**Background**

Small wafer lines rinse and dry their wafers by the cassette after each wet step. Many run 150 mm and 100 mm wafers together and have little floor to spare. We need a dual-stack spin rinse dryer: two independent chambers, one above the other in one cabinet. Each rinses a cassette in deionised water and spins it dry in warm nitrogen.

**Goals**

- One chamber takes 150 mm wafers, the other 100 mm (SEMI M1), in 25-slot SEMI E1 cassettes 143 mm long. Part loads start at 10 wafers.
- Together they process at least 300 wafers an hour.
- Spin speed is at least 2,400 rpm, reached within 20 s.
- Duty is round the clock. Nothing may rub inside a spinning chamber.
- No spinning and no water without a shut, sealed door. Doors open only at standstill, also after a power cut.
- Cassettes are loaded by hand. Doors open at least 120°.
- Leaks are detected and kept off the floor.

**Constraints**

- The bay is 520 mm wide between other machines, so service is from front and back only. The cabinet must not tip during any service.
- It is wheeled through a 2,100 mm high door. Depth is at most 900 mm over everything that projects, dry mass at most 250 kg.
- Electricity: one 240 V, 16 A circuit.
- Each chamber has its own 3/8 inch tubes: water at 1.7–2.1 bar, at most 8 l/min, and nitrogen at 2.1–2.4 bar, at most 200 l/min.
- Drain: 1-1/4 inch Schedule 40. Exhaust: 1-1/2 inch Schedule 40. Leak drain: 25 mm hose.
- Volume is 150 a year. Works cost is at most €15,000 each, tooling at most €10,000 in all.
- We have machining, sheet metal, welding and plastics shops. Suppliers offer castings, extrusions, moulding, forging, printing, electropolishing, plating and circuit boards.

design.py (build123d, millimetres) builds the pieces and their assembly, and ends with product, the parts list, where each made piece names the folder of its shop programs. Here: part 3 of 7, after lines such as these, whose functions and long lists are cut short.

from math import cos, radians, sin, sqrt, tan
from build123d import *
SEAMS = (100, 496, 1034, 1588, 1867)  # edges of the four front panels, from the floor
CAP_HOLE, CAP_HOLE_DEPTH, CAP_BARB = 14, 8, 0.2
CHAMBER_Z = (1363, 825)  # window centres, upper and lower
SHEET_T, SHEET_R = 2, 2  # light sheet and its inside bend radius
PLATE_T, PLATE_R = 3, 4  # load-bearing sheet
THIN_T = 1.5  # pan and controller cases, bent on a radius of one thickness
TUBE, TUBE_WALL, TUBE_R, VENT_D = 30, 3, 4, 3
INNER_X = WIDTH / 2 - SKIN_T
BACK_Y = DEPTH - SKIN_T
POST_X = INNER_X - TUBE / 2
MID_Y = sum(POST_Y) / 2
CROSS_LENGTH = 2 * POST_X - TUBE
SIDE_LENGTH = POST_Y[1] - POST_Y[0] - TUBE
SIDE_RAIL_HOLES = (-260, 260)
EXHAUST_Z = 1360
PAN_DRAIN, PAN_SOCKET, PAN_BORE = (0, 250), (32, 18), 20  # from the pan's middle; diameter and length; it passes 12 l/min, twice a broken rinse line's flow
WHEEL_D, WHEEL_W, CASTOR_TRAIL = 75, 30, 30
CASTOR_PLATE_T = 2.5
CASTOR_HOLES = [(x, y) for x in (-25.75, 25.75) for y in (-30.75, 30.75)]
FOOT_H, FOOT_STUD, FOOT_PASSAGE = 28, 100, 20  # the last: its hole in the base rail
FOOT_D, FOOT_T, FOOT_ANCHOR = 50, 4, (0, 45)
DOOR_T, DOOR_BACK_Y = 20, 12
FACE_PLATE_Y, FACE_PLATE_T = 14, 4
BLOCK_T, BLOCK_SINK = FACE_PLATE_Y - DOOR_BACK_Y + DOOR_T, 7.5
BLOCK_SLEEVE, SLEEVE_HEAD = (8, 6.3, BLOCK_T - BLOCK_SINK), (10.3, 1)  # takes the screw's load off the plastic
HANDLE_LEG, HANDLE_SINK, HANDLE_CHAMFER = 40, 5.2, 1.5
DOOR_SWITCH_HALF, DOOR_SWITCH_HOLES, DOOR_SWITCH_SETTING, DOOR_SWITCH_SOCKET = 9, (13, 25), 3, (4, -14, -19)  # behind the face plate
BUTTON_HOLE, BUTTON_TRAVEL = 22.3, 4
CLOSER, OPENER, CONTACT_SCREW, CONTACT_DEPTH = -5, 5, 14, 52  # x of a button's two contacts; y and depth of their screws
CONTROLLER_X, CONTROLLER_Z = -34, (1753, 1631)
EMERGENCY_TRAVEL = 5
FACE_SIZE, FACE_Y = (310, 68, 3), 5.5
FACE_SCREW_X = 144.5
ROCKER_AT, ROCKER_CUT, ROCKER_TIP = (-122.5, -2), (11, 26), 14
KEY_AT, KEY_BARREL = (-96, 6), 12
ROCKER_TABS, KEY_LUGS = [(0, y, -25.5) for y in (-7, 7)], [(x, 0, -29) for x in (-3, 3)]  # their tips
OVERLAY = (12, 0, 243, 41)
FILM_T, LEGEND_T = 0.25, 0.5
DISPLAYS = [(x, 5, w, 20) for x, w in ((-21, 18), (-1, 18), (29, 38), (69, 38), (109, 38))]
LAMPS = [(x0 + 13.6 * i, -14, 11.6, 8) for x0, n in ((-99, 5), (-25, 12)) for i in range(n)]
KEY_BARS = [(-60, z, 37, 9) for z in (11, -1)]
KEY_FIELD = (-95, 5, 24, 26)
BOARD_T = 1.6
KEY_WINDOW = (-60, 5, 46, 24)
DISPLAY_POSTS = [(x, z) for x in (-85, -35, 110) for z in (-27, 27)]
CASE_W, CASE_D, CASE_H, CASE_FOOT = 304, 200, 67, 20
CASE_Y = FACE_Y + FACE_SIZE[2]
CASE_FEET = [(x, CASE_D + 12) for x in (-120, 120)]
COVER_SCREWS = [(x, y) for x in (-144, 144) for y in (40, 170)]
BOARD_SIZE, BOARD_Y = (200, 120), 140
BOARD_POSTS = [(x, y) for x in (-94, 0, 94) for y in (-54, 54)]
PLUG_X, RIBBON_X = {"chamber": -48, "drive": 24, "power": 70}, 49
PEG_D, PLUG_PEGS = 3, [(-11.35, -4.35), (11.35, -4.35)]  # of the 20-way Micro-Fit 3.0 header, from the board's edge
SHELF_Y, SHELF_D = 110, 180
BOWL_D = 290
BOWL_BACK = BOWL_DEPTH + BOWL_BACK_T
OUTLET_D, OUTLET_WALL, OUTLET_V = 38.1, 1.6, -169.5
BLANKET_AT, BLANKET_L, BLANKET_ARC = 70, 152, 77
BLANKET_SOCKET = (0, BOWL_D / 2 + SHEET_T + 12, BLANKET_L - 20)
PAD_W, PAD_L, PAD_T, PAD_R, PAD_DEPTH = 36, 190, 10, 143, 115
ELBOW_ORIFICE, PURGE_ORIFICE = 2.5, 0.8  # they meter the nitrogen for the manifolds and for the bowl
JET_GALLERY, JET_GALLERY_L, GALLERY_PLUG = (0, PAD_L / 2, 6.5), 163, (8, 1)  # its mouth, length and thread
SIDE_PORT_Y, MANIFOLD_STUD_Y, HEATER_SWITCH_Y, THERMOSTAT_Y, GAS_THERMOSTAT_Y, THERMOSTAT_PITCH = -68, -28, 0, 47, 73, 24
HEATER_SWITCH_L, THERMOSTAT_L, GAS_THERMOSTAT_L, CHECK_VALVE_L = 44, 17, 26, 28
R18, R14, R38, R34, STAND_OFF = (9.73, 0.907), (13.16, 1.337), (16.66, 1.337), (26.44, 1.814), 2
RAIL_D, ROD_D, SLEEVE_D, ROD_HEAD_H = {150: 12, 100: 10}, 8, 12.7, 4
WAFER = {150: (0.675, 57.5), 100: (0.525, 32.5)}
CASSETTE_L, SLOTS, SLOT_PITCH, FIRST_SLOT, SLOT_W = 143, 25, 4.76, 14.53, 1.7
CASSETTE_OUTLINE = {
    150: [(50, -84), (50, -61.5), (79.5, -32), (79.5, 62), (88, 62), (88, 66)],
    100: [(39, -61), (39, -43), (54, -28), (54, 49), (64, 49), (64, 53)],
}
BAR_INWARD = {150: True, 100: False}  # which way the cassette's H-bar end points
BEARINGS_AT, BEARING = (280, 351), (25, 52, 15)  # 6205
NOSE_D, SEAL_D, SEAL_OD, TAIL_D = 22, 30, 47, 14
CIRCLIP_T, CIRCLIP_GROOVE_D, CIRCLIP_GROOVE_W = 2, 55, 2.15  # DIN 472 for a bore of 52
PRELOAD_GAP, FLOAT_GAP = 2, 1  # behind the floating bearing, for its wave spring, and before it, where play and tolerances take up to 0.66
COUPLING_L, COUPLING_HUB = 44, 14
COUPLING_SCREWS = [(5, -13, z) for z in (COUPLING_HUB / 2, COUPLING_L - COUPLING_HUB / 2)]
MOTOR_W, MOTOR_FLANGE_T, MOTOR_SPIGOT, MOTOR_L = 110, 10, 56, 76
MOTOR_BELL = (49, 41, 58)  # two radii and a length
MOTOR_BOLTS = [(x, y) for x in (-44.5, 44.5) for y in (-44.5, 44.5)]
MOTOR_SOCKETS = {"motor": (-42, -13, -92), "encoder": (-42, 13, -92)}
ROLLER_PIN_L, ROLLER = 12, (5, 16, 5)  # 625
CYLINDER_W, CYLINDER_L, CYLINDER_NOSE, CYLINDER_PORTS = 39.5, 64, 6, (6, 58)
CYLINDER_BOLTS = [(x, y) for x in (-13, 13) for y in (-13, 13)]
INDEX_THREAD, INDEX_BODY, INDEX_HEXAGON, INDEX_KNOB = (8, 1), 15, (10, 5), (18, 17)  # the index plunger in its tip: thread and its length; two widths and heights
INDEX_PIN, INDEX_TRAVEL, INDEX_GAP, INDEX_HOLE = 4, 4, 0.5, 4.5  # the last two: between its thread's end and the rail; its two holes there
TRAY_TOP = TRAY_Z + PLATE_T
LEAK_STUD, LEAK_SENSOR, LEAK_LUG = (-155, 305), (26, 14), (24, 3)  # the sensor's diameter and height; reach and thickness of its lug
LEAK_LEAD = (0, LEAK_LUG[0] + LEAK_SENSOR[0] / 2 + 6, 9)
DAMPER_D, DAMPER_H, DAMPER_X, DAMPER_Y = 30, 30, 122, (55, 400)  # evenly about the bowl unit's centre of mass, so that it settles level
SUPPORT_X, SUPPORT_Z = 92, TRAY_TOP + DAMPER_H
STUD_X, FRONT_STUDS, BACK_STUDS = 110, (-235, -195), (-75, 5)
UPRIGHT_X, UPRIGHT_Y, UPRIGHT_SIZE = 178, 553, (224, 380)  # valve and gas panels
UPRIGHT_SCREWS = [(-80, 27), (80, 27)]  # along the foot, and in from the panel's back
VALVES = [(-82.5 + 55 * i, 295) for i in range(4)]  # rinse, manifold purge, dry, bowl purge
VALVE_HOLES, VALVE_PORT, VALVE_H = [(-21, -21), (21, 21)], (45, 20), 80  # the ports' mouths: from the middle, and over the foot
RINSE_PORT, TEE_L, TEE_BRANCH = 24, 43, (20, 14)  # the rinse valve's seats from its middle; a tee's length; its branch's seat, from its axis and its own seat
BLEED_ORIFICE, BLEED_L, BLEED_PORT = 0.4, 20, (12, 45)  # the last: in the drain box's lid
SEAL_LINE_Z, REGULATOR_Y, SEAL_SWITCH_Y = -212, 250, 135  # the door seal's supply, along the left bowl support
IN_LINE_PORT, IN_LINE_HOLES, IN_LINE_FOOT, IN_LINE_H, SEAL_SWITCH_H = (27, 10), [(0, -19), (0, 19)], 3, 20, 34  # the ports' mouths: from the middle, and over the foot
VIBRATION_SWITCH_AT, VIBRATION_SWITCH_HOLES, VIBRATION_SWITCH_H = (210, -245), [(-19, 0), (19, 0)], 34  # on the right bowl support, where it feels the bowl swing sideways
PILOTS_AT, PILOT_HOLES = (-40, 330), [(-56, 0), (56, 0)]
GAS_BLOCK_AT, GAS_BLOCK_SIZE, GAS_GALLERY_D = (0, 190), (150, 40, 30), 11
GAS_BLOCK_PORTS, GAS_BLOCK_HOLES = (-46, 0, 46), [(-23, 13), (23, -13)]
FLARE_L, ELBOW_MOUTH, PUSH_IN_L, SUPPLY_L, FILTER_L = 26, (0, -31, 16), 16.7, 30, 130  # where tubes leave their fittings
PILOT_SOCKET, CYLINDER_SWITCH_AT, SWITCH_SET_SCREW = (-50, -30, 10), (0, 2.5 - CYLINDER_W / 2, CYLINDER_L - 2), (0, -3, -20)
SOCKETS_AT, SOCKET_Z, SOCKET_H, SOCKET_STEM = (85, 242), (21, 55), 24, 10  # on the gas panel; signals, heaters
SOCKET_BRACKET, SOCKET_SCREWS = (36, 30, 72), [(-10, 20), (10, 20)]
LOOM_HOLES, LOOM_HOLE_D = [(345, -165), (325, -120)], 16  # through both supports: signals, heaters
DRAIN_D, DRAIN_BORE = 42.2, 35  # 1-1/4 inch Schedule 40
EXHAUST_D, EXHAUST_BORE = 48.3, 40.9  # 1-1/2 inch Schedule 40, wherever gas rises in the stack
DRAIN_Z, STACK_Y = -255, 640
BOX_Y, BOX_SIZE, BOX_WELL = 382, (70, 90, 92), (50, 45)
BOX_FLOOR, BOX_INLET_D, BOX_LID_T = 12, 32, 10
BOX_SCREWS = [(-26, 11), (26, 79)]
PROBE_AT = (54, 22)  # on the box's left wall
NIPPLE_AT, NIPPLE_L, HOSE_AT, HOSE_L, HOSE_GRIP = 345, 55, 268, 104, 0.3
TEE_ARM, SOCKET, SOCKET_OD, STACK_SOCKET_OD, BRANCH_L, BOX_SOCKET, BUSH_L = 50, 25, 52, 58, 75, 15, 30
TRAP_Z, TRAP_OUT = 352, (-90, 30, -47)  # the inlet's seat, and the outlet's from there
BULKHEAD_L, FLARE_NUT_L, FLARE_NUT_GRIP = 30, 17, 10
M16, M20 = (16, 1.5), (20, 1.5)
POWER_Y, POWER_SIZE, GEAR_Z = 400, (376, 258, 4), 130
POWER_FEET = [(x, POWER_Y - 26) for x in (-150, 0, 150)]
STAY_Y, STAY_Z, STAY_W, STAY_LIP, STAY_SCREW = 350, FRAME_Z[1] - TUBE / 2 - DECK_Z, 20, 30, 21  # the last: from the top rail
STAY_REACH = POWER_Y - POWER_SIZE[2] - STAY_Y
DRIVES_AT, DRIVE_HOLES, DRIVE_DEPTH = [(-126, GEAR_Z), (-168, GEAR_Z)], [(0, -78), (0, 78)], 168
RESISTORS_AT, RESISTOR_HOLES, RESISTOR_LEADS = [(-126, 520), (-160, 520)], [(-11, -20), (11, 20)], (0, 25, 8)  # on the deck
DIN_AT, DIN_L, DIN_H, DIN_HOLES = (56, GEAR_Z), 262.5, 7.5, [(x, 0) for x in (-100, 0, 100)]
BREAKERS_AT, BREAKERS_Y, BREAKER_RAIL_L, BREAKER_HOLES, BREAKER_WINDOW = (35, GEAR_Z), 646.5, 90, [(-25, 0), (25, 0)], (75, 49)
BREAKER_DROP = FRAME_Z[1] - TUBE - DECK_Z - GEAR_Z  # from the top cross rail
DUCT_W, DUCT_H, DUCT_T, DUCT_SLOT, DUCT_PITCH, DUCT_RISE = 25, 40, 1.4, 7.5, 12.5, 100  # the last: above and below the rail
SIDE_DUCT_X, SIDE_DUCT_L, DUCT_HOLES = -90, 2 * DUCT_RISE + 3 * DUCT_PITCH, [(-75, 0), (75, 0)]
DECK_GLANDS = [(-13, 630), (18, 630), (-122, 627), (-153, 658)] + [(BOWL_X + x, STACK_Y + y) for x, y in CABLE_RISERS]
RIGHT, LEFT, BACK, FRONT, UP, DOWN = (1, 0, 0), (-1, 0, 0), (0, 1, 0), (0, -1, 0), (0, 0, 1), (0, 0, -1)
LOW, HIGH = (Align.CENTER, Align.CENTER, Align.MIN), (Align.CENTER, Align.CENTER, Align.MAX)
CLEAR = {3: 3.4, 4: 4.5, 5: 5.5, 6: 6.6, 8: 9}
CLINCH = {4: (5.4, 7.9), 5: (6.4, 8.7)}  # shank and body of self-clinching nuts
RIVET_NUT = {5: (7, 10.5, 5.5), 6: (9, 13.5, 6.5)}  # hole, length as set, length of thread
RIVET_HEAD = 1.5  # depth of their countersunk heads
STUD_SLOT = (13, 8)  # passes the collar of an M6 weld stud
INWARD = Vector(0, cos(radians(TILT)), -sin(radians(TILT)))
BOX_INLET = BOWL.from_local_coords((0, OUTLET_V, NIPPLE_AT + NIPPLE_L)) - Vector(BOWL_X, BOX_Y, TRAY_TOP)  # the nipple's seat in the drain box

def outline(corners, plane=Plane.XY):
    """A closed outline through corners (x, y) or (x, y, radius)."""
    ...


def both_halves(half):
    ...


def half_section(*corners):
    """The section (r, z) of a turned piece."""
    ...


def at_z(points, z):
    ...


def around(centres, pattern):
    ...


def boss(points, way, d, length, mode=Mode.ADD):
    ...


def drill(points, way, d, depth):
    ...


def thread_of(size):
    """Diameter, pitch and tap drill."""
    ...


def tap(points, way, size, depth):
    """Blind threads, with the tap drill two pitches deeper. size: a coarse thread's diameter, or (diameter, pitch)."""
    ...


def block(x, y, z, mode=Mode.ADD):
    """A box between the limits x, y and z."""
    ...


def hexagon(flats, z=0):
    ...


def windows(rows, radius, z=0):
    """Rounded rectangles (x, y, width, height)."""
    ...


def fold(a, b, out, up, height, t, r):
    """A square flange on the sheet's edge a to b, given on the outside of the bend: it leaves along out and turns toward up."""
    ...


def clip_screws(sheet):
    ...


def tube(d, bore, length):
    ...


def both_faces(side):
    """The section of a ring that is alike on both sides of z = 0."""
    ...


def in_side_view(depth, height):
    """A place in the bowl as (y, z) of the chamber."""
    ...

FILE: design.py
def bowl_support(name):
    """Its web lies in the side view; the three flanges turn outward, along z."""
    bend, stud, lip, tail = PLATE_T + PLATE_R, STUD_X - SUPPORT_X, 30, DAMPER_Y[1] + 30
    front, foot, edge = FACE_PLATE_Y + FACE_PLATE_T + bend, SUPPORT_Z + bend, BOWL_BACK + bend
    low, high = FRONT_STUDS[0] - 15, FRONT_STUDS[1] + 15
    bottom, top = BACK_STUDS[0] - 15, BACK_STUDS[1] + 15
    to_door = (-INWARD.Y, -INWARD.Z, 0)
    with BuildPart() as support:
        extrude(outline([(front, foot), (tail, foot), (tail, foot + 35, 10), (*in_side_view(edge + 25, top), 10), in_side_view(edge, top),
                         (*in_side_view(edge, -135), 10), (front, high)]), PLATE_T)
        fold((front + 10, foot, 0), (tail, foot, 0), FRONT, UP, DAMPER_X - SUPPORT_X + 18, PLATE_T, PLATE_R)
        fold((front, low, 0), (front, high, 0), LEFT, UP, lip, PLATE_T, PLATE_R)
        fold((*in_side_view(edge, bottom), 0), (*in_side_view(edge, top), 0), to_door, UP, lip, PLATE_T, PLATE_R)
        drill([(y, foot, DAMPER_X - SUPPORT_X) for y in DAMPER_Y], FRONT, CLEAR[8], bend)
        drill([(front, z, stud) for z in FRONT_STUDS], LEFT, 8, bend)
        drill(LOOM_HOLES, UP, LOOM_HOLE_D, PLATE_T)
        drill(clip_screws(name), UP, 4, PLATE_T)
        with BuildSketch(*[Plane((*in_side_view(edge, v), stud), x_dir=UP, z_dir=to_door) for v in BACK_STUDS]):
            SlotOverall(*STUD_SLOT, rotation=90)  # slots, since front and back studs differ by the tilt
        extrude(amount=bend, mode=Mode.SUBTRACT)
    return support.part


def make_right_bowl_support():
    with BuildPart() as support:
        add(bowl_support("Right bowl support"))
        drill(around([VIBRATION_SWITCH_AT], VIBRATION_SWITCH_HOLES), UP, 4, PLATE_T)
    return support.part


def make_left_bowl_support():
    with BuildPart() as support:
        add(bowl_support("Left bowl support"))
        drill(around([(REGULATOR_Y, SEAL_LINE_Z), (SEAL_SWITCH_Y, SEAL_LINE_Z)], IN_LINE_HOLES), UP, 4, PLATE_T)
        mirror(about=Plane.XY, mode=Mode.REPLACE)
    return support.part


def upright(rear, tapped):
    """A panel with M4 holes that stands on its folded foot, stiffened by a flange on the edge at x = rear times half its width."""
    (w, h), bend = UPRIGHT_SIZE, PLATE_T + PLATE_R
    with BuildPart() as panel:
        extrude(outline([(rear * w / 2, bend), (rear * w / 2, h), (-rear * w / 2, h, 8), (-rear * w / 2, bend)]), PLATE_T, dir=UP)
        fold((rear * w / 2, bend + PLATE_T, 0), (rear * w / 2, h, 0), (rear, 0, 0), UP, 25, PLATE_T, PLATE_R)
        fold((-w / 2, bend, 0), (w / 2, bend, 0), FRONT, UP, 36, PLATE_T, PLATE_R)
        drill([(x, 0, z) for x, z in UPRIGHT_SCREWS], BACK, CLEAR[5], PLATE_T)
        drill(tapped, UP, 4, PLATE_T)
    return panel.part


def make_valve_panel():
    return upright(-1, around(VALVES, VALVE_HOLES) + clip_screws("Valve panel"))


def make_gas_panel():
    return upright(1, around([GAS_BLOCK_AT], GAS_BLOCK_HOLES) + around([PILOTS_AT], PILOT_HOLES) + around([SOCKETS_AT], SOCKET_SCREWS) + clip_screws("Gas panel"))


def make_socket_bracket():
    """Lies on the gas panel; the drawer's two sockets stand on its shelf, at y = 0."""
    w, h, reach = SOCKET_BRACKET
    with BuildPart() as bracket:
        extrude(outline(both_halves([(w / 2, SHEET_R), (w / 2, h, 4)])), SHEET_T)
        fold((-w / 2, SHEET_R, 0), (w / 2, SHEET_R, 0), FRONT, UP, reach, SHEET_T, SHEET_R)
        fillet(bracket.edges().filter_by(Axis.Y).group_by(Axis.Z)[-1], 4)
        drill(SOCKET_SCREWS, UP, CLEAR[4], SHEET_T)
        drill([(0, 0, z) for z in SOCKET_Z], FRONT, M20[0] + 0.2, SHEET_T)
    return bracket.part


def make_gas_block():
    """Filter and pressure switch above, three outlets below, the pilots' supply at the gallery's end."""
    length, h, t = GAS_BLOCK_SIZE
    with BuildPart() as piece:
        Box(length, h, t, align=LOW)
        drill([(-length / 2, 0, t / 2)], RIGHT, GAS_GALLERY_D, length / 2 + GAS_BLOCK_PORTS[-1])
        tap([(-length / 2, 0, t / 2)], RIGHT, R14, 13)
        for s, ports in ((-1, GAS_BLOCK_PORTS), (1, GAS_BLOCK_PORTS[::2])):
            mouths = [(x, s * h / 2, t / 2) for x in ports]
            drill(mouths, (0, -s, 0), thread_of(R14)[2], h / 2 + 1)
            drill(mouths, (0, -s, 0), R14[0], 11)
        drill(GAS_BLOCK_HOLES, UP, CLEAR[4], t)
    return piece.part


# Drain

def make_drain_box():
    """Origin under the middle of its front face. Water stands in its well, round the resistivity probe."""
    w, length, h = BOX_SIZE
    outlet, probe = (0, length, DRAIN_Z - TRAY_TOP), (-w / 2, *PROBE_AT)
    with BuildPart() as box:
        block((-w / 2, w / 2), (0, length), (0, h))
        extrude(windows([(0, length / 2, *BOX_WELL)], 10, z=BOX_FLOOR), h, mode=Mode.SUBTRACT)
        drill([BOX_INLET], -INWARD, OUTLET_D + 0.1, SOCKET)
        drill([BOX_INLET], INWARD, BOX_INLET_D, 20)
        drill([outlet], FRONT, DRAIN_D + 0.1, BOX_SOCKET)
        drill([outlet], FRONT, DRAIN_BORE, length / 2)
        drill([probe], RIGHT, R14[0], w / 2)
        tap(BOX_SCREWS, UP, 5, 15)
    return box.part


def make_drain_box_lid():
    with BuildPart() as lid:
        Box(*BOX_SIZE[:2], BOX_LID_T, align=(Align.CENTER, Align.MIN, Align.MIN))
        drill([BLEED_PORT], UP, R18[0], BOX_LID_T)
    return lid.part


def make_drain_nipple():
    return tube(OUTLET_D, 32.1, NIPPLE_L)


def make_drain_branch():
    return tube(DRAIN_D, DRAIN_BORE, BRANCH_L)


def make_stack_pipe():
    return tube(EXHAUST_D, EXHAUST_BORE, CHAMBER_Z[0] - CHAMBER_Z[1] - 2 * (TEE_ARM - SOCKET))


def make_vent_pipe():
    """Drops fall back in it before the gas reaches the exhaust."""
    return tube(EXHAUST_D, EXHAUST_BORE, EXHAUST_Z - CHAMBER_Z[0] - DRAIN_Z - 2 * (TEE_ARM - SOCKET))


def make_tail_pipe():
    return tube(DRAIN_D, DRAIN_BORE, CHAMBER_Z[1] + DRAIN_Z - TEE_ARM + SOCKET - TRAP_Z)


def make_exhaust_pipe():
    return tube(EXHAUST_D, EXHAUST_BORE, 80)


# Controllers

def make_controller_face():
    w, h, t = FACE_SIZE
    with BuildPart() as face:
        extrude(windows([(0, 0, w, h)], 3), t)
        extrude(windows(DISPLAYS + LAMPS, 1), t, mode=Mode.SUBTRACT)
        extrude(windows([(*ROCKER_AT, *ROCKER_CUT)], 1), t, mode=Mode.SUBTRACT)
        extrude(windows([KEY_WINDOW], 3), t, mode=Mode.SUBTRACT)  # the film flexes onto four keys here
        drill([KEY_AT], UP, KEY_BARREL + 0.2, t)
        drill([(-FACE_SCREW_X, 0), (FACE_SCREW_X, 0)], UP, CLEAR[3], t)
        drill(DISPLAY_POSTS, UP, 4.2, t)
    return face.part


def make_display_filter():
    """Tinted film that shuts the face's windows, and flexes onto the keys."""
    with BuildPart() as film:
        extrude(windows([OVERLAY], 2), FILM_T)
        drill([KEY_AT], UP, KEY_BARREL + 0.2, FILM_T)
    return film.part


def make_keypad_overlay():
    """Opaque film whose windows frame digits and lamps, and lead the finger to the keys."""
    with BuildPart() as film:
        extrude(windows([OVERLAY], 2), FILM_T)
        extrude(windows(DISPLAYS + LAMPS + KEY_BARS + [KEY_FIELD], 1), FILM_T, mode=Mode.SUBTRACT)
    return film.part


def make_display_board():
    with BuildPart() as board:
        extrude(windows([(*OVERLAY[:3], 62)], 2), BOARD_T)
        drill(DISPLAY_POSTS, UP, 3.2, BOARD_T)
        drill([KEY_AT], UP, KEY_BARREL + 4, BOARD_T)
    return board.part


def make_control_board():
    with BuildPart() as board:
        extrude(windows([(0, 0, *BOARD_SIZE)], 2), BOARD_T)
        drill(BOARD_POSTS, UP, 3.2, BOARD_T)
        drill(around([(PLUG_X["chamber"], BOARD_SIZE[1] / 2)], PLUG_PEGS), UP, PEG_D, BOARD_T)
    return board.part

def make_controller_case():
    """Origin under the middle of its front edge"""
    half, bend = CASE_W / 2, 2 * THIN_T
    with BuildPart() as case:
        block((bend - half, half - bend), (bend, CASE_D + CASE_FOOT), (0, THIN_T))
        for s in (-1, 1):  # side wall, ledge for the cover, ear for the face
            fold((s * (half - bend), bend, 0), (s * (half - bend), CASE_D, 0), (s, 0, 0), UP, CASE_H - bend, THIN_T, THIN_T)
            fold((s * half, 20, CASE_H - bend), (s * half, CASE_D, CASE_H - bend), UP, (-s, 0, 0), 14, THIN_T, THIN_T)
            fold((s * half, bend, 18), (s * half, bend, 50), FRONT, (-s, 0, 0), 14, THIN_T, THIN_T)
            drill([(s * FACE_SCREW_X, 0, FACE_SIZE[1] / 2)], BACK, 3, THIN_T)
        drill(at_z(COVER_SCREWS, CASE_H), DOWN, 3, THIN_T)
        drill(around([(0, BOARD_Y)], BOARD_POSTS), UP, 4.2, THIN_T)
        drill(CASE_FEET, UP, CLEAR[4], THIN_T)
    return case.part


def make_controller_cover():
    """Its back wall stops short of the floor, over the board's plugs"""
    half = CASE_W / 2
    with BuildPart() as cover:
        block((-half, half), (0.5, CASE_D), (0, THIN_T))
        fold((-half, CASE_D, THIN_T), (half, CASE_D, THIN_T), BACK, DOWN, 30, THIN_T, THIN_T)
        drill(COVER_SCREWS, UP, CLEAR[3], THIN_T)
        extrude(windows([(x, BOARD_Y, 4, 70) for x in range(-60, 61, 15)], 1.5), THIN_T, mode=Mode.SUBTRACT)
    return cover.part


def make_controller_shelf():
    """A bridge over the lower controller; origin on the deck, under the middle of its front edge"""
    half, top, bend = CASE_W / 2 + 7, CONTROLLER_Z[0] - CONTROLLER_Z[1], SHEET_T + SHEET_R
    with BuildPart() as shelf:
        block((bend - half, half - bend), (0, SHELF_D), (top - SHEET_T, top))
        for s in (-1, 1):
            fold((s * (half - bend), 0, top), (s * (half - bend), SHELF_D, top), (s, 0, 0), DOWN, top - bend, SHEET_T, SHEET_R)
            fold((s * (half - SHEET_T), 0, bend), (s * (half - SHEET_T), SHELF_D, bend), DOWN, (s, 0, 0), 22, SHEET_T, SHEET_R)
        drill(around([(0, CASE_Y - SHELF_Y)], CASE_FEET), UP, CLINCH[4][0], top)
        drill(clip_screws("Controller shelf"), UP, 4, top)
    return shelf.part


# Power section

def make_deck():
    """y = 0 at the cabinet's front."""
    with BuildPart() as deck:
        extrude(windows([(0, MID_Y, 2 * INNER_X - 2, SIDE_LENGTH - 4)], 3), SHEET_T)
        drill([(x, MID_Y + y) for x in (-POST_X, POST_X) for y in SIDE_RAIL_HOLES], UP, CLEAR[5], SHEET_T)
        drill(around([(CONTROLLER_X, CASE_Y)], CASE_FEET), UP, CLINCH[4][0], SHEET_T)
        drill(POWER_FEET, UP, CLINCH[5][0], SHEET_T)
        drill(clip_screws("Deck"), UP, 4, SHEET_T)
        drill(around(RESISTORS_AT, RESISTOR_HOLES), UP, 3, SHEET_T)
        drill(DECK_GLANDS, UP, M16[0] + 0.2, SHEET_T)
    return deck.part


def make_power_plate():
    """Seen from the front, with y = 0 on the deck; the gear hangs on its back, at z = 0."""
    (w, h, t), r = POWER_SIZE, 5
    with BuildPart() as plate:
        extrude(outline(both_halves([(w / 2, r + t), (w / 2, h, 6)])), t)
        fold((-w / 2, r + t, 0), (w / 2, r + t, 0), FRONT, UP, 38, t, r)
        drill([(x, 0, POWER_Y - y) for x, y in POWER_FEET], BACK, CLEAR[5], t)
        drill(around(DRIVES_AT, DRIVE_HOLES) + around([DIN_AT], DIN_HOLES), UP, 4, t)
        drill(around(around([DIN_AT], [(0, -DUCT_RISE), (0, DUCT_RISE)]), DUCT_HOLES) + [(SIDE_DUCT_X, GEAR_Z + z) for z, _ in DUCT_HOLES], UP, 4, t)
        drill([(s * (CROSS_LENGTH / 2 - STAY_SCREW), STAY_Z) for s in (-1, 1)], UP, 4, t)
    return plate.part


def make_breaker_bracket():
    """Seen from behind, about the middle of the breakers' rail. Its flange is welded under the top cross rail."""
    half, edge = BREAKER_RAIL_L / 2, BREAKER_DROP - PLATE_T - PLATE_R
    with BuildPart() as bracket:
        extrude(outline(both_halves([(half, -20, 4), (half, edge)])), PLATE_T)
        fold((-half, edge, 0), (half, edge, 0), BACK, UP, BACK_Y - 8 - BREAKERS_Y + PLATE_T, PLATE_T, PLATE_R)
        drill(BREAKER_HOLES + clip_screws("Breaker bracket"), UP, 4, PLATE_T)
    return bracket.part


def make_plate_stay():
    """Ties the power plate's top to a rail, so that the rotors don't shake it. Origin on the rail's stud."""
    half, edge, tail = STAY_W / 2, STAY_REACH - PLATE_T - PLATE_R, -13
    with BuildPart() as stay:
        extrude(outline([(tail, -half, 3), (edge, -half), (edge, half), (tail, half, 3)]), PLATE_T)
        fold((edge, -half, 0), (edge, half, 0), RIGHT, UP, STAY_LIP, PLATE_T, PLATE_R)
        fillet(stay.edges().filter_by(Axis.X).group_by(Axis.Z)[-1], 3)
        drill([(STAY_REACH, 0, STAY_SCREW)], LEFT, CLEAR[5], PLATE_T)  # wide, to take up the welded frame's error
        with BuildSketch():
            SlotOverall(*STUD_SLOT)
        extrude(amount=PLATE_T, mode=Mode.SUBTRACT)
    return stay.part


# The load

def make_wafer(size):
    t, flat = WAFER[size]
    with BuildPart() as wafer:
        Cylinder(size / 2, t, align=HIGH)
        block((sqrt(size ** 2 - flat ** 2) / 2, size), (-flat, flat), (-t, 0), Mode.SUBTRACT)
    return wafer.part


def make_cassette(size):
    """Origin on the wafers' axis, in the end that faces the door."""
    r, half = size / 2, CASSETTE_OUTLINE[size]
    foot, bottom, top, seat = half[0][0] - 6, half[0][1], half[-1][1], r * sqrt(2)
    end, bar, wall = 9, *((CASSETTE_L, 0) if BAR_INWARD[size] else (0, CASSETTE_L))
    teeth = both_halves([(foot, bottom), (foot, foot + 9 - seat), (r - 6, r + 3 - seat), (r - 6, top)])
    slot = both_halves([(foot - 1, foot - 1 - seat), (r + 1, r + 1 - seat), (r + 1, top)])
    openings = {bar: ([(0.6 * r, 0.24 * r), (0.76 * r, 0.6 * r), (0.76 * r, top)], [(0.56 * r, bottom), (0.56 * r, -0.32 * r)]),
                wall: ([(foot, 0.76 * r), (r - 6, top)], [(foot, bottom), (foot, -0.85 * r)])}
    with BuildPart() as cassette:
        extrude(outline(both_halves(half)), CASSETTE_L)
        extrude(outline(teeth, Plane.XY.offset(end)), CASSETTE_L - 2 * end, mode=Mode.SUBTRACT)
        with BuildSketch(*[Plane.XY.offset(FIRST_SLOT + i * SLOT_PITCH - SLOT_W / 2) for i in range(SLOTS)]):
            Polygon(*slot, align=None)
        extrude(amount=SLOT_W, mode=Mode.SUBTRACT)
        for z, pair in openings.items():
            for opening in pair:
                extrude(outline(both_halves(opening), Plane.XY.offset(z)), end, both=True, mode=Mode.SUBTRACT)
        inward = 1 if wall == 0 else -1
        for s in (-1, 1):  # the end wall's flanks are bevelled
            bevel = [(s * foot, wall), (s * (r - 6), wall + inward * 7), (s * size, wall + inward * 7), (s * size, wall)]
            extrude(outline(bevel, Plane.XZ), size, both=True, mode=Mode.SUBTRACT)
        block((-0.76 * r, 0.76 * r), (-1, 1), (bar, bar + inward * 2))  # rib on the H-bar
    return cassette.part


# Standard parts

HEADS = {  # diameter or flats, height, key
    "ISO4762": {4: (7, 4, 3), 5: (8.5, 5, 4), 6: (10, 6, 5), 8: (13, 8, 6)},
    "ISO7380": {5: (9.5, 2.75, 3), 6: (10.5, 3.3, 4), 8: (14, 4.4, 5)},
    "ISO7045": {3: (5.6, 2.4, 3), 4: (8, 3.1, 4.4)},
    "ISO4017": {6: (10, 4, 0), 8: (13, 5.3, 0)},
    "ISO10642": {5: (11.2, 3.1, 3)},
    "ISO4026": {2: (2, 0, 0.9), 5: (5, 0, 2.5)},
}
# Screws and retaining rods on the floating bowls and the rotors have a nylon locking patch (DIN 267-28), and are drawn plain
SCREWS = {
    "Castor screw": ("ISO7380", 8, 12), "Strip screw": ("ISO10642", 5, 20), "Skin screw": ("ISO7380", 5, 16), "Panel screw": ("ISO7380", 6, 20),
    "Rear panel screw": ("ISO7380", 5, 16), "Deck screw": ("ISO7380", 5, 16), "Drawer bolt": ("ISO4017", 6, 25), "Damper screw": ("ISO7380", 8, 10),
    "Hinge screw": ("ISO4762", 6, 30), "Window screw": ("ISO7045", 4, 30), "Handle screw": ("ISO7045", 4, 10), "Duct plug": ("ISO4026", 5, 10),
    "Switch screw": ("ISO7045", 3, 8), "Manifold screw": ("ISO4762", 4, 35), "Thermostat screw": ("ISO7045", 3, 6), "Rotor bolt": ("ISO4762", 8, 25),
    "Housing bolt": ("ISO4017", 6, 20), "Mount screw": ("ISO4762", 6, 70), "Motor screw": ("ISO4762", 6, 20), "Guide screw": ("ISO4762", 6, 60),
    "Cylinder screw": ("ISO4762", 4, 80), "Upright screw": ("ISO7380", 5, 16), "Valve screw": ("ISO4762", 4, 10), "Pilot bank screw": ("ISO4762", 4, 25),
    "Gas block screw": ("ISO4762", 4, 35), "Drain box screw": ("ISO7380", 5, 16), "Face screw": ("ISO7045", 3, 6), "Board screw": ("ISO7045", 3, 6),
    "Cover screw": ("ISO7045", 3, 6), "Case screw": ("ISO7045", 4, 8), "Gear screw": ("ISO7045", 4, 8), "Resistor screw": ("ISO7045", 3, 6),
    "Fan screw": ("ISO7045", 4, 10), "Isolator screw": ("ISO7045", 4, 16), "Coupling screw": ("ISO4762", 5, 16), "Clip screw": ("ISO7045", 4, 6),
    "Bracket screw": ("ISO7045", 4, 6), "Switch set screw": ("ISO4026", 2, 5), "Stay screw": ("ISO7045", 4, 8), "Guard screw": ("ISO7045", 4, 8),
    "Power plate screw": ("ISO7380", 5, 10), "Long manifold screw": ("ISO4762", 4, 40), "Stop bolt": ("ISO4017", 8, 30), "Seal line screw": ("ISO7045", 4, 8),
    "Cam screw": ("ISO7380", 5, 10), "Vibration screw": ("ISO7045", 4, 8),
}


def make_screw(standard, d, length):
    head, h, key = HEADS[standard][d]
    r, tip = head / 2, 0.12 * d
    shank = [(0, -length), (d / 2 - tip, -length), (d / 2, tip - length)]
    crown = {"ISO4762": [(d / 2, 0), (r, 0), (r, h - tip), (r - tip, h), (0, h)],
             "ISO7380": [(d / 2, 0), (r, 0), (r, 0.2 * h), (0.8 * r, 0.65 * h, h), (0.45 * r, h), (0, h)],
             "ISO7045": [(d / 2, 0), (r, 0), (r, h, 0.6 * h), (0, h)],
             "ISO10642": [(d / 2, -h), (r, 0), (0, 0)]}.get(standard, [(d / 2, 0), (0, 0)])
    top = crown[-1][1]
    with BuildPart() as screw:
        revolve(half_section(*shank, *crown), Axis.Z)
        if standard == "ISO4017":
            extrude(hexagon(head), h)
        elif standard == "ISO7045":
            extrude(windows([(0, 0, key, 0.2 * d), (0, 0, 0.2 * d, key)], 0.1, top), -0.6 * h, mode=Mode.SUBTRACT)
        else:
            extrude(hexagon(key, top), -0.4 * d, mode=Mode.SUBTRACT)
    return screw.part


def make_nut(d, flats, height, flange=0):
    with BuildPart() as nut:
        extrude(hexagon(flats), height)
        if flange:
            Cylinder(flange / 2, 1.1, align=LOW)
        drill([(0, 0)], UP, d, height)
    return nut.part


def make_lock_nut():
    with BuildPart() as nut:  # ISO 7040 M5
        add(make_nut(5, 8, 4.7))
        revolve(half_section((2.5, 4.7), (3.75, 4.7), (3.2, 6.2), (2.5, 6.2)), Axis.Z)
    return nut.part


def make_dome_nut():
    with BuildPart() as nut:  # DIN 1587 M8
        extrude(hexagon(13), 6.4)
        revolve(half_section((0, 0), (6.15, 0), (6.15, 16, 6), (0, 16)), Axis.Z)
        drill([(0, 0)], UP, ROD_D, 9.6)
    return nut.part


def make_clinch_nut(d):
    shank, body = CLINCH[d]
    with BuildPart() as nut:
        revolve(half_section((d / 2, -0.9), (shank / 2, -0.9), (shank / 2, 0), (body / 2, 0), (body / 2, 2), (d / 2, 2)), Axis.Z)
    return nut.part


def make_rivet_nut(d):
    """As set in the frame's wall, flush with its face at z = 0."""
    hole, length, thread = RIVET_NUT[d]
    r, neck, collar = hole / 2, 0.6 * d, 1.35 * hole / 2
    with BuildPart() as nut:
        revolve(half_section((neck, 0), (r + RIVET_HEAD, 0), (r, -RIVET_HEAD), (r, -TUBE_WALL), (collar, -TUBE_WALL), (collar, -TUBE_WALL - 1.5),
                             (r, -TUBE_WALL - 1.5), (r, -length), (d / 2, -length), (d / 2, thread - length), (neck, thread - length)), Axis.Z)
    return nut.part


def make_hinge_sleeve():
    d, bore, length = BLOCK_SLEEVE
    with BuildPart() as sleeve:
        Cylinder(d / 2, length, align=LOW)
        chamfer(sleeve.edges().sort_by(Axis.Z)[0], 0.3)
        boss([(0, 0, length)], UP, *SLEEVE_HEAD)
        drill([(0, 0)], UP, bore, BLOCK_T)
    return sleeve.part


def make_weld_stud(flange=7.5):
    with BuildPart() as stud:
        Cylinder(3, 16, align=LOW)
        Cylinder(flange / 2, 0.8, align=LOW)
    return stud.part


def make_index_plunger():
    """z = 0 under its hexagon."""
    flats, height = INDEX_HEXAGON
    with BuildPart() as body:
        Cylinder(INDEX_THREAD[0] / 2, INDEX_BODY, align=HIGH)
        chamfer(body.edges().group_by(Axis.Z)[0], 0.6)
        extrude(hexagon(flats), height)
        drill([(0, 0, height)], DOWN, INDEX_PIN + 0.06, height + INDEX_BODY)
    return body.part


def make_index_pin():
    """With its knob, in the same frame; the spring that pushes it out isn't drawn"""
    r, knob, tip, low = INDEX_PIN / 2, INDEX_KNOB[0] / 2, -INDEX_BODY - INDEX_TRAVEL, INDEX_HEXAGON[1] + 0.3
    top = low + INDEX_KNOB[1]
    with BuildPart() as pin:
        revolve(half_section((0, tip), (r - 0.3, tip), (r, tip + 0.3), (r, low), (5.5, low), (5.5, low + 6, 3), (knob, top - 7, 2), (knob, top, 4), (0, top)), Axis.Z)
    return pin.part


def make_o_ring(bore, cord):
    with BuildPart() as ring:
        Torus((bore + cord) / 2, cord / 2)
    return ring.part


def make_key(width, length):
    """Lies along z, on its keyseat's floor at y = 0."""
    with BuildPart() as key:
        with BuildSketch(Plane((0, 0, 0), x_dir=UP, z_dir=BACK)):
            SlotOverall(length, width)
        extrude(amount=width)
    return key.part


def make_circlip():
    """DIN 472, as it lies in its groove."""
    r, lugs = CIRCLIP_GROOVE_D / 2, [(x, 21) for x in (-9.5, 9.5)]
    with BuildPart() as clip:
        Cylinder(r, CIRCLIP_T, align=LOW)
        drill([(0, 1.1)], UP, 2 * r - 7.2, CIRCLIP_T)
        boss(lugs, UP, 6.7, CIRCLIP_T)
        block((-7, 7), (0, r), (0, CIRCLIP_T), Mode.SUBTRACT)
        drill(lugs, UP, 2.5, CIRCLIP_T)
    return clip.part


def make_wave_spring():
    """Four waves, drawn 0.2 into the bearing that they press."""
    t, r, high = 0.5, BEARING[1] / 2 - 0.25, PRELOAD_GAP + 0.2
    half = [(r + 1, 0), (23.5, 0), (18, high - t), (15, high - t), (3, 0)]
    wave = both_halves(half)
    with BuildPart() as spring:
        extrude(outline(wave + [(x, z + t) for x, z in reversed(wave)], Plane.XZ), r + 1, both=True)
        add(tube(2 * r, 2 * r - 9, high), mode=Mode.INTERSECT)
    return spring.part


def make_roller_pin():
    with BuildPart() as pin:
        Cylinder(ROLLER[0] / 2, ROLLER_PIN_L, align=LOW)
        chamfer(pin.edges().filter_by(GeomType.CIRCLE), 0.5)
    return pin.part


def make_screw_cap():
    """A barb on its thin skirt bites into the panel."""
    r = CAP_HOLE / 2
    with BuildPart() as cap:
        revolve(half_section((0, 1.2), (r - 1, 1.2), (r - 1, -5), (r - 0.4, -5), (r + CAP_BARB, -3.5), (r, -3.5), (r, 0), (8.25, 0), (8.25, 2.5, 1.5), (0, 2.5)), Axis.Z)
    return cap.part


# Bought units: castors, feet and dampers

def make_castor_plate():
    with BuildPart() as plate:
        extrude(windows([(0, 0, 67, 77)], 6), -CASTOR_PLATE_T)
        Cylinder(25, 8, align=HIGH)
        drill(CASTOR_HOLES, DOWN, 8.2, CASTOR_PLATE_T)
    return plate.part


def make_castor_fork():
    """With its axle bolt and nut."""
    axle, inside, t = (-CASTOR_TRAIL, WHEEL_D / 2 - SEAMS[0]), WHEEL_W / 2 + 2, 2.5
    leg = [(22, -12), (-25, -12), (axle[0] - 12, axle[1] - 10, 7), (axle[0] + 8, axle[1] - 10, 7)]
    with BuildPart() as fork:
        extrude(outline(leg, Plane.XZ), inside + t, both=True)
        block((-WHEEL_D, WHEEL_D), (-inside, inside), (-SEAMS[0], -12 - t), Mode.SUBTRACT)
        boss([(0, 0, -8.05)], DOWN, 50, 4.5)
        boss([(axle[0], -inside - t, axle[1])], BACK, 8, 2 * (inside + t) + 9)
        boss([(axle[0], -inside - t, axle[1])], FRONT, 14, 2.5)
        with BuildSketch(Plane((axle[0], inside + t, axle[1]), z_dir=BACK)):
            RegularPolygon(6.5, 6, major_radius=False)
        extrude(amount=6.5)
    return fork.part


def make_castor_wheel():
    r, half = WHEEL_D / 2, WHEEL_W / 2
    side = [(4.05, half + 1.8), (9, half + 1.8), (11, half - 4), (22, half - 4), (24, half), (r, half, 11)]
    with BuildPart() as wheel:
        revolve(both_faces(side), Axis.Z)
    return wheel.part


def make_levelling_foot():
    rim = FOOT_T - FOOT_H
    with BuildPart() as foot:  # the stud turns in its base, but the two are one piece here
        revolve(half_section((0, -FOOT_H), (FOOT_D / 2, -FOOT_H), (FOOT_D / 2, rim), (18, rim), (12, -11), (6, -11), (6, FOOT_STUD), (0, FOOT_STUD)), Axis.Z)
        extrude(hexagon(17), -7)
        with BuildSketch(Plane.XY.offset(-FOOT_H)):  # lug for a floor anchor
            SlotCenterPoint(Vector(FOOT_ANCHOR) / 2, FOOT_ANCHOR, FOOT_D / 2)
        extrude(amount=FOOT_T)
        drill([(*FOOT_ANCHOR, -FOOT_H)], UP, 13, FOOT_T)
    return foot.part


def make_damper_plate():
    with BuildPart() as plate:
        revolve(half_section((4, 0), (DAMPER_D / 2 - 0.3, 0), (DAMPER_D / 2 - 0.3, 2), (6.2, 2), (6.2, 9), (0, 9), (0, 8), (4, 8)), Axis.Z)
    return plate.part


def make_damper_rubber():
    with BuildPart() as rubber:
        boss([(0, 0, 2)], UP, DAMPER_D, DAMPER_H - 4)
        drill([(0, 0)], UP, 12.4, 9)
        drill([(0, 0, DAMPER_H)], DOWN, 12.4, 9)
    return rubber.part


# Bought units: controls, with the panel's front at z = 0

def make_button_barrel():
    with BuildPart() as barrel:
        revolve(half_section((0, -18), (11, -18), (11, 0), (14.75, 0), (14.75, 9), (13, 11), (11.4, 11), (11.4, 1), (0, 1)), Axis.Z)
    return barrel.part


def make_button_cap():
    with BuildPart() as cap:
        revolve(half_section((0, 1 + BUTTON_TRAVEL), (11.3, 1 + BUTTON_TRAVEL), (11.3, 11, 0.8), (0, 11)), Axis.Z)
    return cap.part


def make_white_button_cap():
    with BuildPart() as cap:
        add(make_button_cap())
        with Locations(cap.faces().sort_by(Axis.Z)[-1]):  # a dish, with the lamp's eye in its middle
            CounterBoreHole(3.75, 7.5, 0.5, 2.5)
    return cap.part


def make_button_nut():
    with BuildPart() as nut:
        Cylinder(14, 5, align=HIGH)
        with PolarLocations(14, 12):
            Cylinder(1, 5, align=HIGH, mode=Mode.SUBTRACT)
        drill([(0, 0)], DOWN, 22, 5)
    return nut.part


def make_button_contacts():
    with BuildPart() as contacts:
        extrude(windows([(0, 0, 30, 40)], 2, z=-14), -10)
        drill([(0, 0)], DOWN, 22, 18)
        extrude(windows([(x, 0, 9.6, 38) for x in (CLOSER, OPENER)], 1, z=-CONTACT_DEPTH), 28)
        drill([(x, s * CONTACT_SCREW, -CONTACT_DEPTH) for x in (CLOSER, OPENER) for s in (-1, 1)], UP, 6.6, 3)
    return contacts.part


def make_emergency_head():
    top = 39
    with BuildPart() as head:
        revolve(half_section((0, 1 + EMERGENCY_TRAVEL), (11.3, 1 + EMERGENCY_TRAVEL), (11.3, 20), (20, 20, 1.5), (20, top, 4), (0, top)), Axis.Z)
        with BuildSketch(Plane.XY.offset(top)):  # three moulded arrows show the way to release it
            for a in (20, 140, 260):
                SlotArc(CenterArc((0, 0), 13, a, 80, mode=Mode.PRIVATE), 2)
                with Locations(Rot(0, 0, a) * Pos(13, 0)):
                    RegularPolygon(3, 3, rotation=-90)
        extrude(amount=-0.7, mode=Mode.SUBTRACT)
    return head.part


def make_rocker_housing():
    with BuildPart() as housing:
        extrude(windows([(0, 0, 14, 30)], 1), 2)
        extrude(windows([(0, 0, *ROCKER_CUT)], 1), -18)
        block((-4.6, 4.6), (-11, 11), (-4, 2), Mode.SUBTRACT)
        for s, (_, y, tip) in zip((-1, 1), ROCKER_TABS):  # tab, and barb behind the controller's face
            block((-2.4, 2.4), (y - 0.4, y + 0.4), (tip, -18))
            end, behind = s * ROCKER_CUT[1] / 2, -FACE_SIZE[2] - 0.05
            extrude(outline([(end, behind), (end + s * 0.6, behind), (end, behind - 6)], Plane.YZ), 3, both=True)
    return housing.part


def make_rocker():
    with BuildPart() as rocker:
        extrude(outline([(-10, -1.5), (10, -1.5), (10, 5), (0, 3), (-10, 2.5)], Plane.YZ), 4.55, both=True)
        with BuildSketch(rocker.faces().sort_by(Axis.Z)[-1]):  # the lens of its lamp
            RectangleRounded(6, 6, 1)
        extrude(amount=0.4)
    return rocker.part


def make_key_switch():
    with BuildPart() as switch:
        revolve(half_section((0, -24), (KEY_BARREL / 2, -24), (KEY_BARREL / 2, 0), (7, 0), (7, 3), (6, 4), (4.05, 4), (4.05, -12), (0, -12)), Axis.Z)
        for x, _, tip in KEY_LUGS:
            block((x - 0.25, x + 0.25), (-1.4, 1.4), (tip, -24))
    return switch.part


def make_key_cylinder():
    with BuildPart() as core:
        boss([(0, 0, -12)], UP, 8, 16)
        block((-0.9, 0.9), (-2.7, 2.7), (-10, 4), Mode.SUBTRACT)
    return core.part


def make_program_key():
    with BuildPart() as key:
        extrude(outline(both_halves([(2.7, -10), (2.7, 6), (9, 10, 3), (9, 25, 6)]), Plane.YZ), 0.9, both=True)
        drill([(-1, 0, 20)], RIGHT, 4, 2)
    return key.part


def make_door_switch():
    with BuildPart() as switch:
        block((-DOOR_SWITCH_HALF, DOOR_SWITCH_HALF), (-10, 10), (-30, -2))
        block((-6.05, 6.05), (-3.55, 3.55), (-9, 0), Mode.SUBTRACT)
        drill([(DOOR_SWITCH_HALF, 0, -z) for z in DOOR_SWITCH_HOLES], LEFT, 3, 8)
        boss([DOOR_SWITCH_SOCKET], BACK, 8, 4)
    return switch.part


def make_switch_plunger():
    with BuildPart() as plunger:  # pressed in by the handle's leg
        block((-6, 6), (-3.5, 3.5), (-8, FACE_PLATE_Y + FACE_PLATE_T - DOOR_BACK_Y + HANDLE_SINK - SHEET_T))
    return plunger.part


def make_catch_disc(d, height, thread, length):
    with BuildPart() as disc:
        Cylinder(d / 2, height, align=LOW)
        Cylinder(thread / 2, length, align=HIGH)
    return disc.part


# Bought units: drive

def motor_bell(gap=0):
    """The section of the motor's outer rotor."""
    (outer, inner, length), top = MOTOR_BELL, -MOTOR_FLANGE_T - 2
    return half_section((0, top + gap), (outer + gap, top + gap), (outer + gap, top - length - gap), (inner - gap, top - length - gap),
                        (inner - gap, top - 3 - gap), (0, top - 3 - gap))


def make_motor_case():
    with BuildPart() as case:
        extrude(windows([(0, 0, MOTOR_W, MOTOR_W)], 8), -MOTOR_FLANGE_T)
        Cylinder(MOTOR_W / 2 - 2, MOTOR_L, align=HIGH)
        extrude(windows([(0, 0, 60, 60)], 6, z=-MOTOR_L), -32)  # optical encoder and terminals
        boss([(0, 0)], UP, MOTOR_SPIGOT, 3)
        drill(MOTOR_BOLTS, DOWN, CLEAR[6], MOTOR_FLANGE_T)
        boss(MOTOR_SOCKETS.values(), RIGHT, 12, 16)
        drill(MOTOR_SOCKETS.values(), RIGHT, 8.4, 9)
        drill([(0, 0, 3)], DOWN, TAIL_D + 0.2, MOTOR_L + 7)
        revolve(motor_bell(0.5), Axis.Z, mode=Mode.SUBTRACT)
    return case.part


def make_motor_shaft():
    with BuildPart() as shaft:
        boss([(0, 0, -75)], UP, TAIL_D, 105)
        revolve(motor_bell(), Axis.Z)
        block((-2.5, 2.5), (0, TAIL_D / 2 + 2), (8.4, 26.4))
    return shaft.part


def make_coupling():
    folds = [(r, z + dz) for z in range(15, 29, 4) for r, dz in ((16, 0), (19.5, 1), (19.5, 2), (16, 3))]
    near, far = COUPLING_HUB, COUPLING_L - COUPLING_HUB
    with BuildPart() as coupling:
        revolve(half_section((TAIL_D / 2, 0), (20, 0), (20, near), (16, near), *folds, (20, far), (20, COUPLING_L), (TAIL_D / 2, COUPLING_L)), Axis.Z)
        block((-2.5, 2.5), (0, TAIL_D / 2 + 2.3), (0, COUPLING_L), Mode.SUBTRACT)
        for hub in ((0, near), (far, COUPLING_L)):  # a screw across each slit draws the hub shut
            block((-0.75, 0.75), (-20, 0), hub, Mode.SUBTRACT)
        drill(COUPLING_SCREWS, RIGHT, 9, 20)
        drill(COUPLING_SCREWS, LEFT, CLEAR[5], 5)
        drill(COUPLING_SCREWS, LEFT, 5, 25)
    return coupling.part


def make_cylinder_body():
    """Front face on z = 0, rod downward, ports toward +x."""
    with BuildPart() as body:
        extrude(windows([(0, 0, CYLINDER_W, CYLINDER_W)], 4), CYLINDER_L)
        drill(CYLINDER_BOLTS, UP, 4.2, CYLINDER_L)
        drill([(CYLINDER_W / 2, 0, z) for z in CYLINDER_PORTS], LEFT, 5, 4.5)
        drill([(0, 0)], UP, 10.2, CYLINDER_L - 12)
        drill([CYLINDER_SWITCH_AT[:2]], UP, 4, CYLINDER_L)  # slot for a switch
        block((-1.3, 1.3), (-CYLINDER_W / 2, CYLINDER_SWITCH_AT[1]), (0, CYLINDER_L), Mode.SUBTRACT)
    return body.part


def make_cylinder_switch():
    with BuildPart() as switch:
        Cylinder(2, 24, align=HIGH)
        block((-1.25, 1.25), (SWITCH_SET_SCREW[1], 0), (-24, 0))
        drill([SWITCH_SET_SCREW], BACK, 2, 5)
    return switch.part


def make_cylinder_rod():
    with BuildPart() as rod:
        boss([(0, 0, -CYLINDER_NOSE)], UP, 10, CYLINDER_L + CYLINDER_NOSE - 12)
        drill([(0, 0, -CYLINDER_NOSE)], UP, 6, 12)
    return rod.part


# Bought units: fluids and heat. Threads point down from the seat at z = 0.

def screwed_unit(thread, grip, flats, d, length, bore=0):
    """A male thread, a hexagon and a round body. Pipe threads are drawn parallel"""
    stand_off = STAND_OFF * (thread in (R18[0], R14[0], R38[0], R34[0]))
    with BuildPart() as unit:
        boss([(0, 0, -grip)], UP, thread, grip + stand_off)
        extrude(hexagon(flats, stand_off), 0.35 * flats)
        boss([(0, 0, length)], DOWN, d, length - stand_off)
        if bore:
            drill([(0, 0, -grip)], UP, bore, grip + length)
    return unit.part


def make_flare_fitting(thread=R14, grip=8, flats=17, bore=6.3):
    with BuildPart() as fitting:
        add(screwed_unit(thread[0], grip, flats, flats - 3, 10))
        boss([(0, 0, FLARE_L)], DOWN, 19, FLARE_NUT_L)
        drill([(0, 0, FLARE_L)], DOWN, 6.3, FLARE_L)
        drill([(0, 0)], DOWN, bore, grip)
    return fitting.part


def make_check_valve():
    with BuildPart() as valve:  # drawn as an open bore
        add(screwed_unit(R14[0], 8, 19, 18.5, CHECK_VALVE_L, bore=6.3))
        drill([(0, 0, CHECK_VALVE_L)], DOWN, R14[0], 10)
    return valve.part


def make_flare_elbow():
    with BuildPart() as elbow:
        add(screwed_unit(R14[0], 8, 17, 16, 24))
        boss([(0, 0, 16)], FRONT, 14, 15)
        boss([ELBOW_MOUTH], BACK, 19, FLARE_NUT_L)
        drill([(0, 0, -6)], UP, 7, 26)
        drill([(0, 0)], DOWN, ELBOW_ORIFICE, 8)
        drill([(0, 0, 16)], FRONT, 6.3, 31)
    return elbow.part


def make_pilot_fitting():
    return screwed_unit(5, 3.5, 10, 9.8, PUSH_IN_L, bore=2.5)


def make_supply_fitting():
    return screwed_unit(R14[0], 11, 17, 14, SUPPLY_L, bore=4)


def make_nozzle():
    return screwed_unit(R18[0], 6, 11, 9, 10, bore=1.2)


def make_pan_outlet():
    """For a 25 mm hose to the room's leak drain."""
    return screwed_unit(R34[0], 12, 30, 25, 42, bore=PAN_BORE)


def make_gallery_plug():
    with BuildPart() as plug:
        Cylinder(GALLERY_PLUG[0] / 2, 8, align=HIGH)
        extrude(hexagon(4), -4, mode=Mode.SUBTRACT)
    return plug.part


def make_pressure_switch():
    with BuildPart() as switch:
        add(screwed_unit(R14[0], 9, 24, 23, 38))
        for x in (-5, 5):
            block((x - 0.4, x + 0.4), (-3.15, 3.15), (38, 47))
    return switch.part


def make_heater_pressure_switch():
    with BuildPart() as switch:
        add(screwed_unit(R14[0], 9, 24, 23, HEATER_SWITCH_L - 6))
        boss([(0, 0, HEATER_SWITCH_L)], DOWN, 14, 6)
    return switch.part


def make_gas_filter():
    with BuildPart() as unit:
        add(screwed_unit(R14[0], 9, 19, 18, FILTER_L))
        boss([(0, 0, 14)], UP, 28, 90)
        drill([(0, 0, -9)], UP, 6.3, FILTER_L + 9)
    return unit.part


def make_cartridge_heater():
    with BuildPart() as heater:
        add(screwed_unit(R38[0], 10, 22, 12.5, 18))
        Cylinder(6.25, 160, align=HIGH)
    return heater.part


def make_resistivity_probe():
    with BuildPart() as probe:
        add(screwed_unit(R14[0], 10, 19, 16, 45))
        Cylinder(5, 42, align=HIGH)
    return probe.part


def make_leak_sensor():
    """Origin under its lug's hole."""
    (d, height), (reach, t) = LEAK_SENSOR, LEAK_LUG
    with BuildPart() as sensor:
        with BuildSketch():
            SlotCenterPoint((0, reach / 2), (0, 0), 18)
        extrude(amount=t)
        boss([(0, reach)], UP, d, height)
        boss([LEAK_LEAD], FRONT, 7, 8)
        drill([(0, 0)], UP, STUD_SLOT[1], t)
    return sensor.part


def make_thermostat():
    with BuildPart() as unit:
        with BuildSketch():
            SlotOverall(32, 9, rotation=90)
        extrude(amount=0.7)
        Cylinder(8, THERMOSTAT_L, align=LOW)
        drill([(0, s * THERMOSTAT_PITCH / 2) for s in (-1, 1)], UP, CLEAR[3], 1)
    return unit.part


def make_gas_thermostat():
    """Its tip stands in the gas that leaves the heater."""
    with BuildPart() as unit:
        add(screwed_unit(R18[0], 6, 17, 16, GAS_THERMOSTAT_L))
        Cylinder(3, PAD_W / 2 + 2, align=HIGH)
    return unit.part


def make_blanket_heater():
    """152 x 197, curved to the shell about +y, with a patch that seals its thermostat and its socket."""
    r = BOWL_D / 2 + SHEET_T
    with BuildPart() as blanket:
        revolve(outline([(r, 0), (r + 2, 0), (r + 2, BLANKET_L), (r, BLANKET_L)], Plane.XZ.rotated((0, 0, 90 - BLANKET_ARC / 2))), Axis.Z, BLANKET_ARC)
        block((-15, 15), (r + 1, r + 22), (BLANKET_SOCKET[2] - 30, BLANKET_SOCKET[2]))
    return blanket.part


def valve_body():
    """Ports along y, pilot port on top."""
    with BuildPart() as body:
        extrude(windows([(0, 0, 52, 52)], 5), 5)
        Cylinder(18, 36, align=LOW)
        boss([(0, 0, 36)], UP, 50, 30)
        boss([(0, 0, VALVE_H)], DOWN, 10, 14)
        drill([(0, 0, VALVE_H)], DOWN, 2.5, 12)
        drill(VALVE_HOLES, UP, CLEAR[4], 5)
    return body.part


def make_rinse_valve():
    z = VALVE_PORT[1]
    with BuildPart() as valve:
        add(valve_body())
        boss([(0, -RINSE_PORT, z)], BACK, 22, 2 * RINSE_PORT)
        drill([(0, -RINSE_PORT, z)], BACK, 6.3, 2 * RINSE_PORT)
        for s in (-1, 1):
            drill([(0, s * RINSE_PORT, z)], (0, -s, 0), R14[0], 10)
    return valve.part

def make_valve_tee():
    """Its run ends in a flare nut; the branch, toward +y, is tapped."""
    reach, z = TEE_BRANCH
    with BuildPart() as tee:
        add(screwed_unit(R14[0], 8, 17, 16, TEE_L - FLARE_NUT_L + 1))
        boss([(0, 0, TEE_L)], DOWN, 19, FLARE_NUT_L)
        boss([(0, 0, z)], BACK, 19, reach)
        drill([(0, 0, TEE_L)], DOWN, 6.3, TEE_L + 8)
        drill([(0, reach, z)], FRONT, 6, reach)
        drill([(0, reach, z)], FRONT, R14[0], 10)
    return tee.part


def make_bleed_fitting(thread=R14, grip=8, flats=17, bore=BLEED_ORIFICE):
    with BuildPart() as fitting:
        add(screwed_unit(thread[0], grip, flats, 11, BLEED_L, bore=bore))
        drill([(0, 0, BLEED_L)], DOWN, 2.5, BLEED_L + grip - 1)
    return fitting.part


def in_line_body():
    """A block on a foot, with push-in ports along x."""
    reach, z = IN_LINE_PORT
    with BuildPart() as body:
        extrude(windows([(0, 0, 20, 48)], 4), IN_LINE_FOOT)
        extrude(windows([(0, 0, 28, 26)], 3), IN_LINE_H)
        boss([(-reach, 0, z)], RIGHT, 10, 2 * reach)
        drill([(-reach, 0, z)], RIGHT, 2.5, 2 * reach)
        drill(IN_LINE_HOLES, UP, CLEAR[4], IN_LINE_FOOT)
    return body.part


def make_seal_regulator():
    with BuildPart() as regulator:  # the knob, with the gauge in its face, is drawn locked
        add(in_line_body())
        revolve(half_section((0, IN_LINE_H), (10, IN_LINE_H), (10, 32), (13, 32), (13, 54, 1), (11, 54), (11, 52), (0, 52)), Axis.Z)
    return regulator.part


def make_seal_pressure_switch():
    with BuildPart() as switch:
        add(in_line_body())
        boss([(0, 0, IN_LINE_H)], UP, 22, SEAL_SWITCH_H - IN_LINE_H)
    return switch.part
